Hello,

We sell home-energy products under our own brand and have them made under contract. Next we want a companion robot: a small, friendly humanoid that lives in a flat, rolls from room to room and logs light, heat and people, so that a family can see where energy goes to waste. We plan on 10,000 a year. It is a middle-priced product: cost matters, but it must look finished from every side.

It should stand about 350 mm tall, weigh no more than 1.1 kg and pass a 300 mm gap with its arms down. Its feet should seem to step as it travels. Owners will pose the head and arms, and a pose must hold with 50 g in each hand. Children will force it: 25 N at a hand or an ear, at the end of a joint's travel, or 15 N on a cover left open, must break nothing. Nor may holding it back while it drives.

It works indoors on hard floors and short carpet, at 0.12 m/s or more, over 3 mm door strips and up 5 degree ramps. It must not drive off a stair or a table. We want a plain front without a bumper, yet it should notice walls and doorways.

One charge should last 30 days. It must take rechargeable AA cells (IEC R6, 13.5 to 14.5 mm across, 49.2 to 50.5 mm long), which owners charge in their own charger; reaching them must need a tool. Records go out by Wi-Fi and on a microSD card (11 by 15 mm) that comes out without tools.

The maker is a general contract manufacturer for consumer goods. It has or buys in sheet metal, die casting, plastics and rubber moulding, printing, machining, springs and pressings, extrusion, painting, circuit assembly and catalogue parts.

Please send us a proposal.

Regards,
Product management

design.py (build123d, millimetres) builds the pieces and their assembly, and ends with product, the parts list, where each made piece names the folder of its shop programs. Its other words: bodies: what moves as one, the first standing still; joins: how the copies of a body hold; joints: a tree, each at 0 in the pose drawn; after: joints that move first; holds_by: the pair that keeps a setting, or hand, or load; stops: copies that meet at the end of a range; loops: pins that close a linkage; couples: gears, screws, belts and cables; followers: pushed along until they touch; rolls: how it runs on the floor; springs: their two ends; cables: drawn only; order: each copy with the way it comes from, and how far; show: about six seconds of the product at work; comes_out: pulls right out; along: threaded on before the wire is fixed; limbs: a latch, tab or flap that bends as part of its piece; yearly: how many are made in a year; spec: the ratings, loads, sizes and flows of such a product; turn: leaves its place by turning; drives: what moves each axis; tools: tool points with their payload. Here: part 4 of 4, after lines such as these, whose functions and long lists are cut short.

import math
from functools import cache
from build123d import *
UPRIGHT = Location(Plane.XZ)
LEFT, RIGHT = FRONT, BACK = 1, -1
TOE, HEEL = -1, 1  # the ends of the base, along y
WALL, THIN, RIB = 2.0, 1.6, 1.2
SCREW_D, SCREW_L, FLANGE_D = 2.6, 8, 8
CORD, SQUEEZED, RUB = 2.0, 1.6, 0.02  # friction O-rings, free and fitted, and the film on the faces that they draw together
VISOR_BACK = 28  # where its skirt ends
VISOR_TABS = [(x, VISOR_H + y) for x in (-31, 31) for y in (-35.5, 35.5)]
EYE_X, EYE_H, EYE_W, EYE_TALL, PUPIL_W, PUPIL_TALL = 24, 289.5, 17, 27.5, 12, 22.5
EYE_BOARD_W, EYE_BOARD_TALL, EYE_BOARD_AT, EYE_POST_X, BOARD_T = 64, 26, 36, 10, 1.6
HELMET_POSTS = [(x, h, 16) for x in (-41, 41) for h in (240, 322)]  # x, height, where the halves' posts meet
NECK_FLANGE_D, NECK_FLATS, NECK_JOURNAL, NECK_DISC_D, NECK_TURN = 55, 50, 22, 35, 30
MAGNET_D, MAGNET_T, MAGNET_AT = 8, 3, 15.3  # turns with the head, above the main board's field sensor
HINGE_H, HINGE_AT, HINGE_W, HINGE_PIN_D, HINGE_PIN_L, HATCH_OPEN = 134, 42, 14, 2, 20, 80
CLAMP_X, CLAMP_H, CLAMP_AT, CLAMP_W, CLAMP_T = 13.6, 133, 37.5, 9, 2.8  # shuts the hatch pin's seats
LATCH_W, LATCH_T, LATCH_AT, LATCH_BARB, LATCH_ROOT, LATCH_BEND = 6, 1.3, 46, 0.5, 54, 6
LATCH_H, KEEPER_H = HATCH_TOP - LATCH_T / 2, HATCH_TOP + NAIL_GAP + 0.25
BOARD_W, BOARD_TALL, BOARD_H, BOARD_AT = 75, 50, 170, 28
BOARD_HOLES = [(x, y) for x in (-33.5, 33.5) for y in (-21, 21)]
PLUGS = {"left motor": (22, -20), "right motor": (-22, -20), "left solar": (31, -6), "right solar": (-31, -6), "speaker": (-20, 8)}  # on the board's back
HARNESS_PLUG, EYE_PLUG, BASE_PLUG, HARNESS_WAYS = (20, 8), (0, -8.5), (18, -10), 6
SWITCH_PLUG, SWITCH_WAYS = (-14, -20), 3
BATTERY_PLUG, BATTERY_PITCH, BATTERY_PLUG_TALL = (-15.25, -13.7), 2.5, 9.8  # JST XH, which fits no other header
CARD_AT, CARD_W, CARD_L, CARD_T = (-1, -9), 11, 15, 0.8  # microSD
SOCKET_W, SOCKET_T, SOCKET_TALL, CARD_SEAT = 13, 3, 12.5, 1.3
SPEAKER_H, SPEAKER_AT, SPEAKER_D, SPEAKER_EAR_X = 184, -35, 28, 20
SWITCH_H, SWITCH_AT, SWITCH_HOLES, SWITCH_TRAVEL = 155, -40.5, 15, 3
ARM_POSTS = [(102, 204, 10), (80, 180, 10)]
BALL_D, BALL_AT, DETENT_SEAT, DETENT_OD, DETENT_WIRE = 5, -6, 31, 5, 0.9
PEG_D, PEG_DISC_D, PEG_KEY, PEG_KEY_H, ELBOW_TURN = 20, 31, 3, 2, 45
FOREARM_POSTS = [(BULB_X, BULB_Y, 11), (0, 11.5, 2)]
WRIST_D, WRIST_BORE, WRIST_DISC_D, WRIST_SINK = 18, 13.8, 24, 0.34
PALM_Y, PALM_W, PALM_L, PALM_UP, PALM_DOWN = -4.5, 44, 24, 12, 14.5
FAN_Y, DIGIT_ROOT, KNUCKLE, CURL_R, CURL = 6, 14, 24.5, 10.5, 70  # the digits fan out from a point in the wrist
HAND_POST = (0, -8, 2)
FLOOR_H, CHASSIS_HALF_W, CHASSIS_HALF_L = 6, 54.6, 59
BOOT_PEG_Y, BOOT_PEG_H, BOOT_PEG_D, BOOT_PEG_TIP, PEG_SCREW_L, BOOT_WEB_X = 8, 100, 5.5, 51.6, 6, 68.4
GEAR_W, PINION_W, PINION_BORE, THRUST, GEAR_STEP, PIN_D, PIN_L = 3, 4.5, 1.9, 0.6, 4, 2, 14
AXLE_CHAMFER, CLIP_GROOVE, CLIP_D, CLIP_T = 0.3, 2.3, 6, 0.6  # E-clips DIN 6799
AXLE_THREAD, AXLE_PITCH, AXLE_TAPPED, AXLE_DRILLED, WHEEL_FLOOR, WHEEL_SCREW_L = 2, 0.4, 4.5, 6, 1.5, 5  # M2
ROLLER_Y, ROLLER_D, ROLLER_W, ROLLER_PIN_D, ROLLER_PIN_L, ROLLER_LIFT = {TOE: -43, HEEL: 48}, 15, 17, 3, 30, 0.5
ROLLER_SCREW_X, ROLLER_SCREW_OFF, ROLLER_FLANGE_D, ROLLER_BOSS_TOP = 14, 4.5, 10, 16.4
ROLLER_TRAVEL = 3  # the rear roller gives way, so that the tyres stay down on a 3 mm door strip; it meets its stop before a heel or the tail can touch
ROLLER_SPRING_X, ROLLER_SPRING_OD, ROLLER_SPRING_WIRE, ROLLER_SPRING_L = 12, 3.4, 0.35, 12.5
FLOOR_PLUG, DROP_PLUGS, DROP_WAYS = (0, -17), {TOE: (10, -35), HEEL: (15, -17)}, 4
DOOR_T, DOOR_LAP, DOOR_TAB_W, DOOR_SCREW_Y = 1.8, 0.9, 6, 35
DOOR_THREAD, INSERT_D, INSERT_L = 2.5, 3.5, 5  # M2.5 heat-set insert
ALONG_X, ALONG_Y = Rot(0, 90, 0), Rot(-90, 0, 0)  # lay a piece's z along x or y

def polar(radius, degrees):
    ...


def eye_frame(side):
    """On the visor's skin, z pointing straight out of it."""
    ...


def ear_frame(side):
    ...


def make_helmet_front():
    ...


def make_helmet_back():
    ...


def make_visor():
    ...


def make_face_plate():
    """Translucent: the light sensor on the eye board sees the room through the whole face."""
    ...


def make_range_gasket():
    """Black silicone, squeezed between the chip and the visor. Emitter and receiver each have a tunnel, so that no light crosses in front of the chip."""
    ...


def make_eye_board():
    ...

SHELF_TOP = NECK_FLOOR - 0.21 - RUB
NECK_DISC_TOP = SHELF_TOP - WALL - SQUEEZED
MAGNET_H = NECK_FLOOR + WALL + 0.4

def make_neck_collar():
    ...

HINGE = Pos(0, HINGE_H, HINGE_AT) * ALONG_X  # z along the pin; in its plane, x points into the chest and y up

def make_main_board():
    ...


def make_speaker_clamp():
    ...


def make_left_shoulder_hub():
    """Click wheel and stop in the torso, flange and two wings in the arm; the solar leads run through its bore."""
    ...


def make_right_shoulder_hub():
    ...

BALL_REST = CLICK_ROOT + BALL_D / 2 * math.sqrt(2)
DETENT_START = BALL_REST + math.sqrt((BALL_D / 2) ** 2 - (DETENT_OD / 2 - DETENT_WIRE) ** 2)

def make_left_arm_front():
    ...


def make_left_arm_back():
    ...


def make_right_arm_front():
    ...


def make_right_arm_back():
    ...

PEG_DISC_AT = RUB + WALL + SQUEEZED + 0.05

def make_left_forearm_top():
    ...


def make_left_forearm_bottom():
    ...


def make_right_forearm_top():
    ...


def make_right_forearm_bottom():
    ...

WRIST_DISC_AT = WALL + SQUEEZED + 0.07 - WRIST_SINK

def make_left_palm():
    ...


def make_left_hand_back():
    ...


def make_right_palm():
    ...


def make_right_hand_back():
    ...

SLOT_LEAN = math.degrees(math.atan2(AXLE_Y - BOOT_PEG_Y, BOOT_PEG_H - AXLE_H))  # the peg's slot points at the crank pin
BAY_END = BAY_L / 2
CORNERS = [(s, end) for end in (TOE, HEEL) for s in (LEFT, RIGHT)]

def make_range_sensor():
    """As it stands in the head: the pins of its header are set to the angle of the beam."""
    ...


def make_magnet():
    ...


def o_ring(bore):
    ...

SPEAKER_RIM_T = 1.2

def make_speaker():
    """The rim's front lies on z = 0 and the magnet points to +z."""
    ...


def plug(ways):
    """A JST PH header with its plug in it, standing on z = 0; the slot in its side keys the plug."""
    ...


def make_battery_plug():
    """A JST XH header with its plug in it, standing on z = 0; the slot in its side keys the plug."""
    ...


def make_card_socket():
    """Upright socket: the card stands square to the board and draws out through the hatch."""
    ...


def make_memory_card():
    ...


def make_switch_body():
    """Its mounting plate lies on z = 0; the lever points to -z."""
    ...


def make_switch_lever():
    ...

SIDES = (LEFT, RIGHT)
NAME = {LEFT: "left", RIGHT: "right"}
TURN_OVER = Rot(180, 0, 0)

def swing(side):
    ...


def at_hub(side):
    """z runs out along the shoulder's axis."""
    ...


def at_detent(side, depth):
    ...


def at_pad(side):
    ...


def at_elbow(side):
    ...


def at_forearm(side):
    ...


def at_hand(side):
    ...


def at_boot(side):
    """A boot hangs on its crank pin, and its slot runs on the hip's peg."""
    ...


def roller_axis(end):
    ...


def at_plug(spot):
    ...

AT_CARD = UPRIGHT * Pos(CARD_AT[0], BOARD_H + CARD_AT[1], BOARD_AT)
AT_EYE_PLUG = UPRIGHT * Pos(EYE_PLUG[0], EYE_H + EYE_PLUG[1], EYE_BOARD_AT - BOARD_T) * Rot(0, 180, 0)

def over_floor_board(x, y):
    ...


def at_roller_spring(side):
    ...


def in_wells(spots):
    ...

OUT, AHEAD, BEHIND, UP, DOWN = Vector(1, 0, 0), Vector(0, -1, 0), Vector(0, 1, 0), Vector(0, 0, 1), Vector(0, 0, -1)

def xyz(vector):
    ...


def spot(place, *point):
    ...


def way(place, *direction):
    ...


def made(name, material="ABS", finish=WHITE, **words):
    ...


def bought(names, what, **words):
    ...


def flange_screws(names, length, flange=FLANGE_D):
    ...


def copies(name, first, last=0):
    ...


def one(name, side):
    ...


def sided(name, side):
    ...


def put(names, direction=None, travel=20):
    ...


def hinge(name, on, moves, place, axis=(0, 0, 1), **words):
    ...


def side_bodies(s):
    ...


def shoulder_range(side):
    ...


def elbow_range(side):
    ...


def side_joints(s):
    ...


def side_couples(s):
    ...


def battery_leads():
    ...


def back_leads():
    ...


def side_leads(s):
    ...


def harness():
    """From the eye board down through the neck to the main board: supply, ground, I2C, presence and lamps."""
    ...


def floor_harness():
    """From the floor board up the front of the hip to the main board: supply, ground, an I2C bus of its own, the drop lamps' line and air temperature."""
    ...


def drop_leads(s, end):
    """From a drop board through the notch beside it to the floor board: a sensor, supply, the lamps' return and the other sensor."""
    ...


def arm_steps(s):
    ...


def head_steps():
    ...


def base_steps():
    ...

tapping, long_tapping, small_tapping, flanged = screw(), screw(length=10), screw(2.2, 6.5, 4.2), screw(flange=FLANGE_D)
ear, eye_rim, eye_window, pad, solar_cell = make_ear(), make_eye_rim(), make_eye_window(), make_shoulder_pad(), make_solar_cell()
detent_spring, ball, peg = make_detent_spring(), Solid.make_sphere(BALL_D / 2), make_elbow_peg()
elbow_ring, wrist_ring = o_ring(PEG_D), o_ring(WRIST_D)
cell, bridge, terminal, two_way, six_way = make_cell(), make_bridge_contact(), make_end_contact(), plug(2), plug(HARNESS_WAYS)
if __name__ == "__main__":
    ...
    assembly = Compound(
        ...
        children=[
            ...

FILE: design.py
            *[UPRIGHT * Pos(s * CLAMP_X, CLAMP_H, CLAMP_AT - CLAMP_T) * TURN_OVER * tapping for s in SIDES],  # Hinge screw
            UPRIGHT * Pos(0, BOARD_H, BOARD_AT - BOARD_T) * make_main_board(),  # Main board-1
            *[UPRIGHT * Pos(x, BOARD_H + y, BOARD_AT - BOARD_T) * TURN_OVER * tapping for x, y in BOARD_HOLES],  # Board screw
            *[at_plug(spot) * two_way for spot in PLUGS.values()],  # Plug
            at_plug(SWITCH_PLUG) * plug(SWITCH_WAYS),  # Switch plug-1
            at_plug(BATTERY_PLUG) * make_battery_plug(),  # Battery plug-1
            *[place * six_way for place in (at_plug(HARNESS_PLUG), AT_EYE_PLUG, at_plug(BASE_PLUG), over_floor_board(*FLOOR_PLUG))],  # Harness plug
            AT_CARD * make_card_socket(),  # Card socket-1
            AT_CARD * Pos(0, -CARD_T / 2, CARD_SEAT) * Rot(-90, 0, 0) * make_memory_card(),  # Memory card-1
            UPRIGHT * Pos(0, SPEAKER_H, SPEAKER_AT) * make_speaker(),  # Speaker-1
            UPRIGHT * Pos(0, SPEAKER_H, SPEAKER_AT + SPEAKER_RIM_T) * make_speaker_clamp(),  # Speaker clamp-1
            *[UPRIGHT * Pos(s * SPEAKER_EAR_X, SPEAKER_H, SPEAKER_AT + SPEAKER_RIM_T + WALL) * tapping for s in SIDES],  # Speaker screw
            UPRIGHT * Pos(0, SWITCH_H, SWITCH_AT) * make_switch_body(),  # Power switch-1
            UPRIGHT * Pos(SWITCH_TRAVEL / 2, SWITCH_H, SWITCH_AT) * make_switch_lever(),  # Switch lever-1
            *[UPRIGHT * Pos(s * SWITCH_HOLES / 2, SWITCH_H, SWITCH_AT + 0.5) * small_tapping for s in SIDES],  # Switch screw
            UPRIGHT * make_neck_collar(),  # Neck collar-1
            Pos(0, 0, NECK_DISC_TOP + SQUEEZED / 2) * o_ring(NECK_JOURNAL),  # Neck ring-1
            Pos(0, -MAGNET_AT, MAGNET_H) * make_magnet(),  # Neck magnet-1
            UPRIGHT * make_helmet_front(),  # Helmet front-1
            UPRIGHT * make_helmet_back(),  # Helmet back-1
            *[UPRIGHT * place * tapping for place in in_wells(HELMET_POSTS)],  # Helmet screw
            *[UPRIGHT * ear_frame(s) * ear for s in SIDES],  # Ear
            UPRIGHT * make_visor(),  # Visor-1
            UPRIGHT * make_face_plate(),  # Face plate-1
            *[UPRIGHT * Pos(x, y, VISOR_BACK - THIN) * TURN_OVER * long_tapping for x, y in VISOR_TABS],  # Visor screw
            *[UPRIGHT * eye_frame(s) * eye_rim for s in SIDES],  # Eye rim
            *[UPRIGHT * eye_frame(s) * eye_window for s in SIDES],  # Eye window
            UPRIGHT * Pos(0, EYE_H, EYE_BOARD_AT - BOARD_T) * make_eye_board(),  # Eye board-1
            *[UPRIGHT * Pos(s * EYE_POST_X, EYE_H, EYE_BOARD_AT - BOARD_T) * TURN_OVER * tapping for s in SIDES],  # Eye board screw
            UPRIGHT * make_range_sensor(),  # Range sensor-1
            UPRIGHT * make_range_gasket(),  # Range gasket-1
            at_hub(LEFT) * make_left_shoulder_hub(),  # Left shoulder hub-1
            at_hub(RIGHT) * make_right_shoulder_hub(),  # Right shoulder hub-1
            *[at_detent(s, BALL_REST) * ball for s in SIDES],  # Detent ball
            *[at_detent(s, DETENT_START) * detent_spring for s in SIDES],  # Detent spring
            swing(LEFT) * UPRIGHT * make_left_arm_front(),  # Left arm front-1
            swing(LEFT) * UPRIGHT * make_left_arm_back(),  # Left arm back-1
            swing(RIGHT) * UPRIGHT * make_right_arm_front(),  # Right arm front-1
            swing(RIGHT) * UPRIGHT * make_right_arm_back(),  # Right arm back-1
            *[swing(s) * UPRIGHT * place * tapping for s in SIDES for place in in_wells([(s * x, h, meet) for x, h, meet in ARM_POSTS])],  # Arm screw
            *[at_pad(s) * pad for s in SIDES],  # Shoulder pad
            *[at_pad(s) * solar_cell for s in SIDES],  # Solar cell
            *[at_elbow(s) * peg for s in SIDES],  # Elbow peg
            *[at_elbow(s) * Pos(0, 0, PEG_DISC_AT - SQUEEZED / 2) * elbow_ring for s in SIDES],  # Elbow ring
            *[at_elbow(s) * Pos(0, 0, -WALL) * TURN_OVER * flanged for s in SIDES],  # Elbow screw
            at_forearm(LEFT) * make_left_forearm_top(),  # Left forearm top-1
            at_forearm(LEFT) * make_left_forearm_bottom(),  # Left forearm bottom-1
            at_forearm(RIGHT) * make_right_forearm_top(),  # Right forearm top-1
            at_forearm(RIGHT) * make_right_forearm_bottom(),  # Right forearm bottom-1
            *[at_forearm(s) * place * tapping for s in SIDES for place in in_wells([(s * x, y, meet) for x, y, meet in FOREARM_POSTS])],  # Forearm screw
            at_hand(LEFT) * make_left_palm(),  # Left palm-1
            at_hand(LEFT) * make_left_hand_back(),  # Left hand back-1
            at_hand(RIGHT) * make_right_palm(),  # Right palm-1
            at_hand(RIGHT) * make_right_hand_back(),  # Right hand back-1
            *[at_hand(s) * in_wells([HAND_POST])[0] * tapping for s in SIDES],  # Hand screw
            *[at_hand(s) * ALONG_Y * Pos(0, 0, WRIST_DISC_AT - SQUEEZED / 2) * wrist_ring for s in SIDES],  # Wrist ring
        ]
    )

product = {
    "name": "Home robot",
    "yearly": 10000,
    "pieces": {
        name: entry
        for entries in (
            *[made(name) for name in ("Helmet front", "Helmet back", "Ear", "Eye rim", "Neck collar", "Torso front", "Torso back", "Chest hatch", "Hinge clamp", "Speaker clamp", "Hip front", "Hip back", "Chassis", "Battery door", "Gear case", "Gear lid", "Wheel")],
            *[made(f"{side} {name}") for side in ("Left", "Right") for name in ("arm front", "arm back", "forearm top", "forearm bottom", "palm", "hand back", "boot")],
            *[made(name, "acetal (POM)") for name in ("Left shoulder hub", "Right shoulder hub", "Elbow peg", "Roller", "Axle bush", "Compound gear", "Clutch dog")],
            *[made(name, "PA6", "#efe6c8 plastic") for name in ("Motor pinion", "Output gear")],
            made("Shoulder pad", "PC", "opal white plastic"),
            made("Visor", "PC", "clear orange"),
            made("Face plate", "ABS", "translucent #ee5a0a plastic"),  # a translucent grade (MABS)
            made("Eye window", "HDPE", "#1c1c30 plastic"),  # tinted with a dye that passes thermal infrared
            made("Tyre", "TPE", "light grey plastic"),
            made("Range gasket", "silicone", "black rubber"),
            made("Axle", "free-cutting steel 11SMnPb30", "steel"),
            *[made(name, "spring steel", "steel") for name in ("Detent spring", "Clutch spring", "Roller spring")],
            *[made(name, "stainless spring steel 301", "nickel", flexible=True) for name in ("Bridge contact", "End contact")],
            *[made(name, "FR4", "green plastic") for name in ("Main board", "Eye board", "Floor board", "Drop board")],
            bought([f"{name} screw" for name in ("Gearbox", "Hip", "Chassis", "Torso", "Board", "Speaker", "Helmet", "Eye board", "Floor board", "Drop board", "Hinge", "Arm", "Forearm", "Hand")], f"TAPPING {SCREW_D}x{SCREW_L}"),
            bought(["Visor screw"], f"TAPPING {SCREW_D}x10"),
            bought(["Switch screw"], "TAPPING 2.2x6.5"),
            flange_screws(("Foot", "Crank", "Elbow"), SCREW_L),
            flange_screws(("Roller",), SCREW_L, ROLLER_FLANGE_D),
            flange_screws(("Peg",), PEG_SCREW_L),
            bought(["Wheel screw"], f"ISO7045 M{AXLE_THREAD}x{WHEEL_SCREW_L}"),  # with a thread-locking patch; the hexagon takes the torque
            bought(["Door screw"], f"ISO7045 M{DOOR_THREAD}x6"),
            bought(["Door insert"], f"INSERT M{DOOR_THREAD}x{INSERT_L}"),
            bought(["Axle clip"], f"DIN6799 {CLIP_GROOVE}"),
            bought(["Gear pin"], f"ISO2338 {PIN_D}x{PIN_L}"),
            bought(["Hatch pin"], f"ISO2338 {HINGE_PIN_D}x{HINGE_PIN_L}"),
            bought(["Roller pin"], f"ISO2338 {ROLLER_PIN_D}x{ROLLER_PIN_L}"),
            bought(["Detent ball"], f"BALL {BALL_D}"),
            bought(["Neck magnet"], f"MAGNET {MAGNET_D}x{MAGNET_T}"),
            *[bought([f"{name} ring"], f"ORING {bore}x2") for name, bore in (("Neck", NECK_JOURNAL), ("Elbow", PEG_D), ("Wrist", WRIST_D))],  # nitrile of 50 Shore A, greased but for the elbows'
            bought(["Cell"], "CELL AA"),  # NiMH, 2000 mAh, charged outside the robot
            bought(["Motor"], "small brushed DC motor 130, 6 V, 12500 rpm, knurled shaft", material="steel", finish="zinc steel", grams=16.6),
            bought(["Motor shaft"], "small brushed DC motor 130, 6 V, 12500 rpm, knurled shaft", material="steel", finish="steel", grams=0.3),
            bought(["Motor capacitor"], "axial ceramic capacitor 100 nF, 50 V", material="copper", finish="#d8b030 plastic", grams=0.1),
            bought(["Fuse"], "radial resettable PTC fuse 1.6 A, 30 V", material="copper", finish="#d8b030 plastic", grams=0.6),
            bought(["Speaker"], "mylar speaker 28 mm, 8 ohm, 0.5 W", material="steel", finish="zinc steel", grams=5),
            bought(["Solar cell"], "amorphous solar module 30 x 24 x 2, 6 V, 2 mA, with JST PH header", material="glass", finish="#2a1a24 plastic", grams=3.7),
            bought(["Power switch"], "panel slide switch SPDT, 3 mm travel, 2 A", material="steel", finish="zinc steel", grams=1),
            bought(["Switch lever"], "panel slide switch SPDT, 3 mm travel, 2 A", material="PA6", finish="black plastic", grams=0.15),
            bought(["Plug"], "JST PH 2-way header and plug, 2 A", material="PA6", finish="#efe6c8 plastic", grams=0.2),
            bought(["Switch plug"], "JST PH 3-way header and plug, 2 A", material="PA6", finish="#efe6c8 plastic", grams=0.3),
            bought(["Drop plug"], "JST PH 4-way header and plug, 2 A", material="PA6", finish="#efe6c8 plastic", grams=0.35),
            bought(["Battery plug"], "JST XH 2-way header and plug, 3 A", material="PA6", finish="#efe6c8 plastic", grams=0.4),
            bought(["Range sensor"], "VL53L1X time-of-flight range module, 3.3 V, on a 10.5 mm stacking header", material="FR4", finish="black plastic", grams=1),
            bought(["Drop lamp"], "infrared emitter 3 mm, 940 nm, 1.3 V 20 mA 0.03 W, in a black sleeve", material="PC", finish="black plastic", grams=0.15),
            bought(["Drop sensor"], "phototransistor 3 mm with daylight filter, in a black sleeve", material="PC", finish="black plastic", grams=0.15),
            bought(["Air probe"], "NTC bead thermistor 10 k, 3 mm, on a spacer", material="PC", finish="black plastic", grams=0.3),
            bought(["Harness plug"], "JST PH 6-way header and plug, 2 A", material="PA6", finish="#efe6c8 plastic", grams=0.5),
            bought(["Card socket"], "upright microSD socket, push-pull", material="PA6", finish="stainless steel", grams=0.5),
            bought(["Memory card"], "microSD card", material="PC", finish="black plastic", grams=0.25),
        )
        for name, entry in entries.items()
    },
    "bodies": {
        "frame": ["Chassis-1"],
        **side_bodies(LEFT),
        **side_bodies(RIGHT),
        "front roller": ["Roller-1"],
        "rear pin": ["Roller pin-2"],
        "rear roller": ["Roller-2"],
        "hatch": ["Chest hatch-1"],
        "switch": ["Switch lever-1"],
        "card": ["Memory card-1"],
        "head": ["Neck collar-1", "Neck ring-1", "Neck magnet-1", "Helmet front-1", "Helmet back-1", "Visor-1", "Face plate-1", "Eye board-1", "Harness plug-2", "Range sensor-1", "Range gasket-1", *copies("Helmet screw", 1, 4), *copies("Visor screw", 1, 4), *[c for name in ("Ear", "Eye rim", "Eye window", "Eye board screw") for c in copies(name, 1, 2)]],
    },
    "joins": [
        *[[one(a, s), one(b, s), how] for s in SIDES for a, b, how in (("Motor pinion", "Motor shaft", "press"), ("Tyre", "Wheel", "press"), ("Solar cell", "Shoulder pad", "glue"), ("Motor capacitor", "Motor", "solder"))],
        *[[one(name, s), one("Axle", s), "press"] for s in SIDES for name in ("Axle bush", "Clutch dog")],
        *[[contact, "Chassis-1", "press"] for contact in copies("Bridge contact", 1, 3) + copies("End contact", 1, 2)],  # barbed
        *[[part, "Main board-1", "solder"] for part in (*copies("Plug", 1, len(PLUGS)), "Switch plug-1", "Battery plug-1", "Harness plug-1", "Harness plug-3", "Card socket-1")],  # only the headers are soldered; the plugs pull out of them
        *[[part, "Eye board-1", "solder"] for part in ("Harness plug-2", "Range sensor-1")],
        *[[part, "Floor board-1", "solder"] for part in ("Harness plug-4", *copies("Drop plug", 1, 4), "Air probe-1")],
        *[[part, f"Drop board-{k}", "solder"] for k in range(1, len(CORNERS) + 1) for name in ("Drop sensor", "Drop lamp") for part in copies(name, 2 * k - 1, 2 * k)],
        ["Neck magnet-1", "Neck collar-1", "glue"],
        ["Fuse-1", "End contact-1", "solder"],
        ["Door insert-1", "Chassis-1", "press"],  # pressed in hot, so that the plastic flows into its knurl
    ],
    "joints": [
        *side_joints(LEFT),
        *side_joints(RIGHT),
        hinge("front roller", "frame", "front roller", roller_axis(TOE)),
        {"name": "rear suspension", "type": "slide", "on": "frame", "moves": "rear pin", "at": xyz(roller_axis(HEEL).position), "axis": xyz(UP), "range": [0, ROLLER_TRAVEL]},
        hinge("rear roller", "rear pin", "rear roller", roller_axis(HEEL)),
        hinge("neck", "frame", "head", Pos(0, 0, SHELF_TOP), range=[-NECK_TURN, NECK_TURN], holds_by=["Neck ring-1", "Torso front-1"]),
        hinge("hatch", "frame", "hatch", UPRIGHT * HINGE, range=[0, HATCH_OPEN], holds_by=["latch", "Torso front-1"]),
        {"name": "card", "type": "slide", "on": "frame", "moves": "card", "at": xyz(AT_CARD.position), "axis": xyz(AHEAD), "range": [0, SOCKET_TALL - CARD_SEAT - 1], "comes_out": True, "after": {"hatch": HATCH_OPEN}},
        {"name": "power", "type": "slide", "on": "frame", "moves": "switch", "at": xyz(spot(UPRIGHT, 0, SWITCH_H, SWITCH_AT)), "axis": xyz(OUT), "range": [-SWITCH_TRAVEL, 0], "holds_by": ["Switch lever-1", "Power switch-1"]},
    ],
    "limbs": [{"name": "latch", "of": "Chest hatch-1", "box": [[-LATCH_W, LATCH_H - 1.5, LATCH_AT - 5], [LATCH_W, LATCH_H + 3, LATCH_ROOT]], "at": [0, -LATCH_ROOT, LATCH_H], "axis": xyz(-OUT), "range": [0, LATCH_BEND]}],

    "stops": [
        *[{"joint": f"{NAME[s]} shoulder", "at": end, "between": [sided("shoulder hub", s), "Torso back-1"]} for s in SIDES for end in shoulder_range(s)],
        *[{"joint": f"{NAME[s]} elbow", "at": end, "between": [one("Elbow peg", s), sided("arm back", s)]} for s in SIDES for end in elbow_range(s)],
        *[{"joint": "neck", "at": end, "between": ["Neck collar-1", "Torso back-1"]} for end in (-NECK_TURN, NECK_TURN)],
        {"joint": "hatch", "at": 0, "between": ["Chest hatch-1", "Hinge clamp-1"]},
        {"joint": "hatch", "at": HATCH_OPEN, "between": ["Chest hatch-1", "Torso front-1"]},
        {"joint": "rear suspension", "at": 0, "between": ["Roller pin-2", "Roller screw-3"]},
        {"joint": "rear suspension", "at": ROLLER_TRAVEL, "between": ["Roller pin-2", "Chassis-1"]},
    ],
    "couples": side_couples(LEFT) + side_couples(RIGHT),
    "loops": [{"type": "slot", "between": [f"{NAME[s]} boot", "frame"], "at": [s * (BOOT_PEG_TIP - 1), BOOT_PEG_Y, BOOT_PEG_H], "axis": xyz(OUT), "along": xyz(way(at_boot(s) * Rot(SLOT_LEAN, 0, 0), *UP))} for s in SIDES],
    "followers": [{"joint": f"{NAME[s]} detent", "between": [one("Detent ball", s), sided("shoulder hub", s)], "toward": -1} for s in SIDES] + [{"joint": "latch", "between": ["latch", "Torso front-1"], "toward": -1}],
    "springs": [
        *[{"copy": one("Detent spring", s), "from": ["frame", xyz(at_detent(s, DETENT_SEAT).position)], "to": [f"{NAME[s]} detent", xyz(at_detent(s, DETENT_START).position)]} for s in SIDES],
        *[{"copy": one("Roller spring", s), "from": ["frame", xyz(spot(at_roller_spring(s), 0, 0, ROLLER_SPRING_L))], "to": ["rear pin", xyz(at_roller_spring(s).position)]} for s in SIDES],
    ],
    "rolls": {"along": xyz(AHEAD), "wheels": [["left wheel", "Tyre-1"], ["right wheel", "Tyre-2"], ["front roller", "Roller-1"]]},
    # 1 mN m at 6500 rpm, through 80:1 and three meshes of 90%, gives 0.058 N m; the clutch slips at the peak
    "drives": [{"joint": f"{NAME[s]} wheel", "by": [one("Motor", s), one("Motor shaft", s)], "rated": 0.05, "peak": 0.08, "speed": 480} for s in SIDES],
    "tools": [{"on": sided("palm", s), "at": xyz(spot(at_hand(s), 0, -KNUCKLE / 2, PALM_UP)), "payload_kg": 0.05} for s in SIDES],
    # Battery rail: four AA NiMH cells, 4.8 V, through a 1.6 A resettable fuse on the plus contact and the battery plug to the main board; from there by a plug of its own to the slide switch (the only stop), and back to a polarity guard.
    #   It feeds the DRV8411 (two motors, a twin lead each) and the step-down converter; both bear the 6.4 V of cells of the wrong kind.
    #   A motor takes 0.4 A when its clutch slips, and the driver limits it to 0.5 A. The controller reads both currents and the driver's fault line, and stops a stalled motor after one second.
    # 3.3 V rail, 1 A: Wi-Fi module, card, gyro and accelerometer (heading, bumps, tilt), field sensor (the neck's angle, from the magnet in the collar) and the amplifier (speaker, twin lead).
    #   It charges the clock's own cell, which keeps the time for months with the switch off or the cells out.
    #   By a six-way harness through the neck, the eye board: range sensor (walls, doorways and what lies on the floor), presence sensor, thermopile, light sensor and two lamps, which are off while it reads.
    #   The robot turns its body to look along its course if the head has been set aside.
    #   I2C addresses: field sensor 0x1E, range sensor 0x29, light sensor 0x49, clock 0x51, thermopile 0x5A, gyro 0x68.
    #   By a second harness down the hip, on a second I2C bus, the floor board: air probe, and an eight-channel converter for the four drop boards (stairs, table edges; a four-way lead each).
    #   Their lamps, 140 mA in all, blink on a line of their own. Only a rise from dark to lit counts as floor, so sunlight, a dead lamp or a pulled plug stops the robot.
    # Solar: each shoulder's module, 2 mA at most, trickles into the cells through its hub and a diode, whether the switch is on or off. It only ekes the cells out.
    # The battery and motor leads are pressed into the hip's comb, which keeps a pull off their solder.
    "cables": [
        *battery_leads(),
        *side_leads(LEFT),
        *side_leads(RIGHT),
        *back_leads(),
        *harness(),
        *floor_harness(),
        *[cable for corner in CORNERS for cable in drop_leads(*corner)],
    ],
    # The chest lies face down in a nest until its back is screwed on, so that balls, hubs and neck rest in their seats.
    "order": [
        put("Torso front-1"),
        {"group": "hatch", "steps": [put("Chest hatch-1"), put("Hatch pin-1", OUT)]},
        put("@hatch", BEHIND, 65),
        put("Hinge clamp-1", BEHIND, 45),
        put(copies("Hinge screw", 1, 2), BEHIND, 45),
        {"group": "board", "steps": [put("Main board-1"), put([*copies("Plug", 1, len(PLUGS)), "Switch plug-1", "Battery plug-1", "Harness plug-1", "Harness plug-3"], BEHIND), put("Card socket-1", AHEAD), put("Memory card-1", AHEAD, 12)]},
        put("@board", BEHIND, 40),
        put(copies("Board screw", 1, 4), BEHIND, 40),
        {"group": "base", "steps": base_steps()},
        put("@base", BEHIND, 70),
        put(copies("Detent spring", 1, 2), BEHIND, 35),
        put(copies("Detent ball", 1, 2), BEHIND),
        {"group": "neck", "steps": [put("Neck collar-1"), put("Neck magnet-1", UP, 30), put("Neck ring-1", DOWN, 10)]},
        put("@neck", BEHIND, 35),
        put([sided("shoulder hub", s) for s in SIDES], BEHIND, 35),  # each with its solar lead through it; it stands 1 mm high on its ball until the back's screws draw it down
        {
            "group": "back",
            "steps": [
                put("Torso back-1"),
                put("Speaker-1", AHEAD, 45),
                put("Speaker clamp-1", AHEAD, 45),
                put(copies("Speaker screw", 1, 2), AHEAD, 45),
                put(["Power switch-1", "Switch lever-1"], AHEAD, 55),
                put(copies("Switch screw", 1, 2), AHEAD, 50),
            ],
        },
        put("@back", BEHIND, 80),  # switch and speaker are plugged in first; with the arms hanging it comes off again for service, while arms and helmet stay on
        put(copies("Torso screw", 1, 6), BEHIND, 70),
        *arm_steps(LEFT),
        *arm_steps(RIGHT),
        *head_steps(),
        put(copies("Cell", 1, 4), DOWN),
        {"put": ["Battery door-1"], "turn": {"at": [0, -BAY_END - DOOR_LAP, FLOOR_H], "axis": xyz(-OUT), "angle": 25}, "from": xyz((0, *polar(1, -25))), "travel": 20},
        put("Door screw-1", DOWN),
    ],
    "show": [
        {"light": True, "seconds": 0.4},
        {"move": {"roll": 230}, "seconds": 1.8, "steady": True},
        {"move": {"neck": 25, "right shoulder": 90, "right elbow": -25, "right wrist": 40}, "seconds": 1.2},
        {"move": {"neck": -25, "left shoulder": 60, "left elbow": 35, "left wrist": -45}, "seconds": 1.2},
        {"move": {"neck": 0, "hatch": HATCH_OPEN}, "seconds": 1.4},
    ],
    # The loads are 25 N at a hand or an ear against the stops, and a finger on the open hatch; the robot tips at 9 N there.
    "spec": {
        "size": [None, None, 350],
        "grams": 940,
        "volts": 4.8,
        "loads": [{"joint": "left shoulder", "newton_metres": 2.6}, {"joint": "left elbow", "newton_metres": 1.6}, {"joint": "neck", "newton_metres": 1.6}, {"joint": "hatch", "newtons": 15}],
    },
}
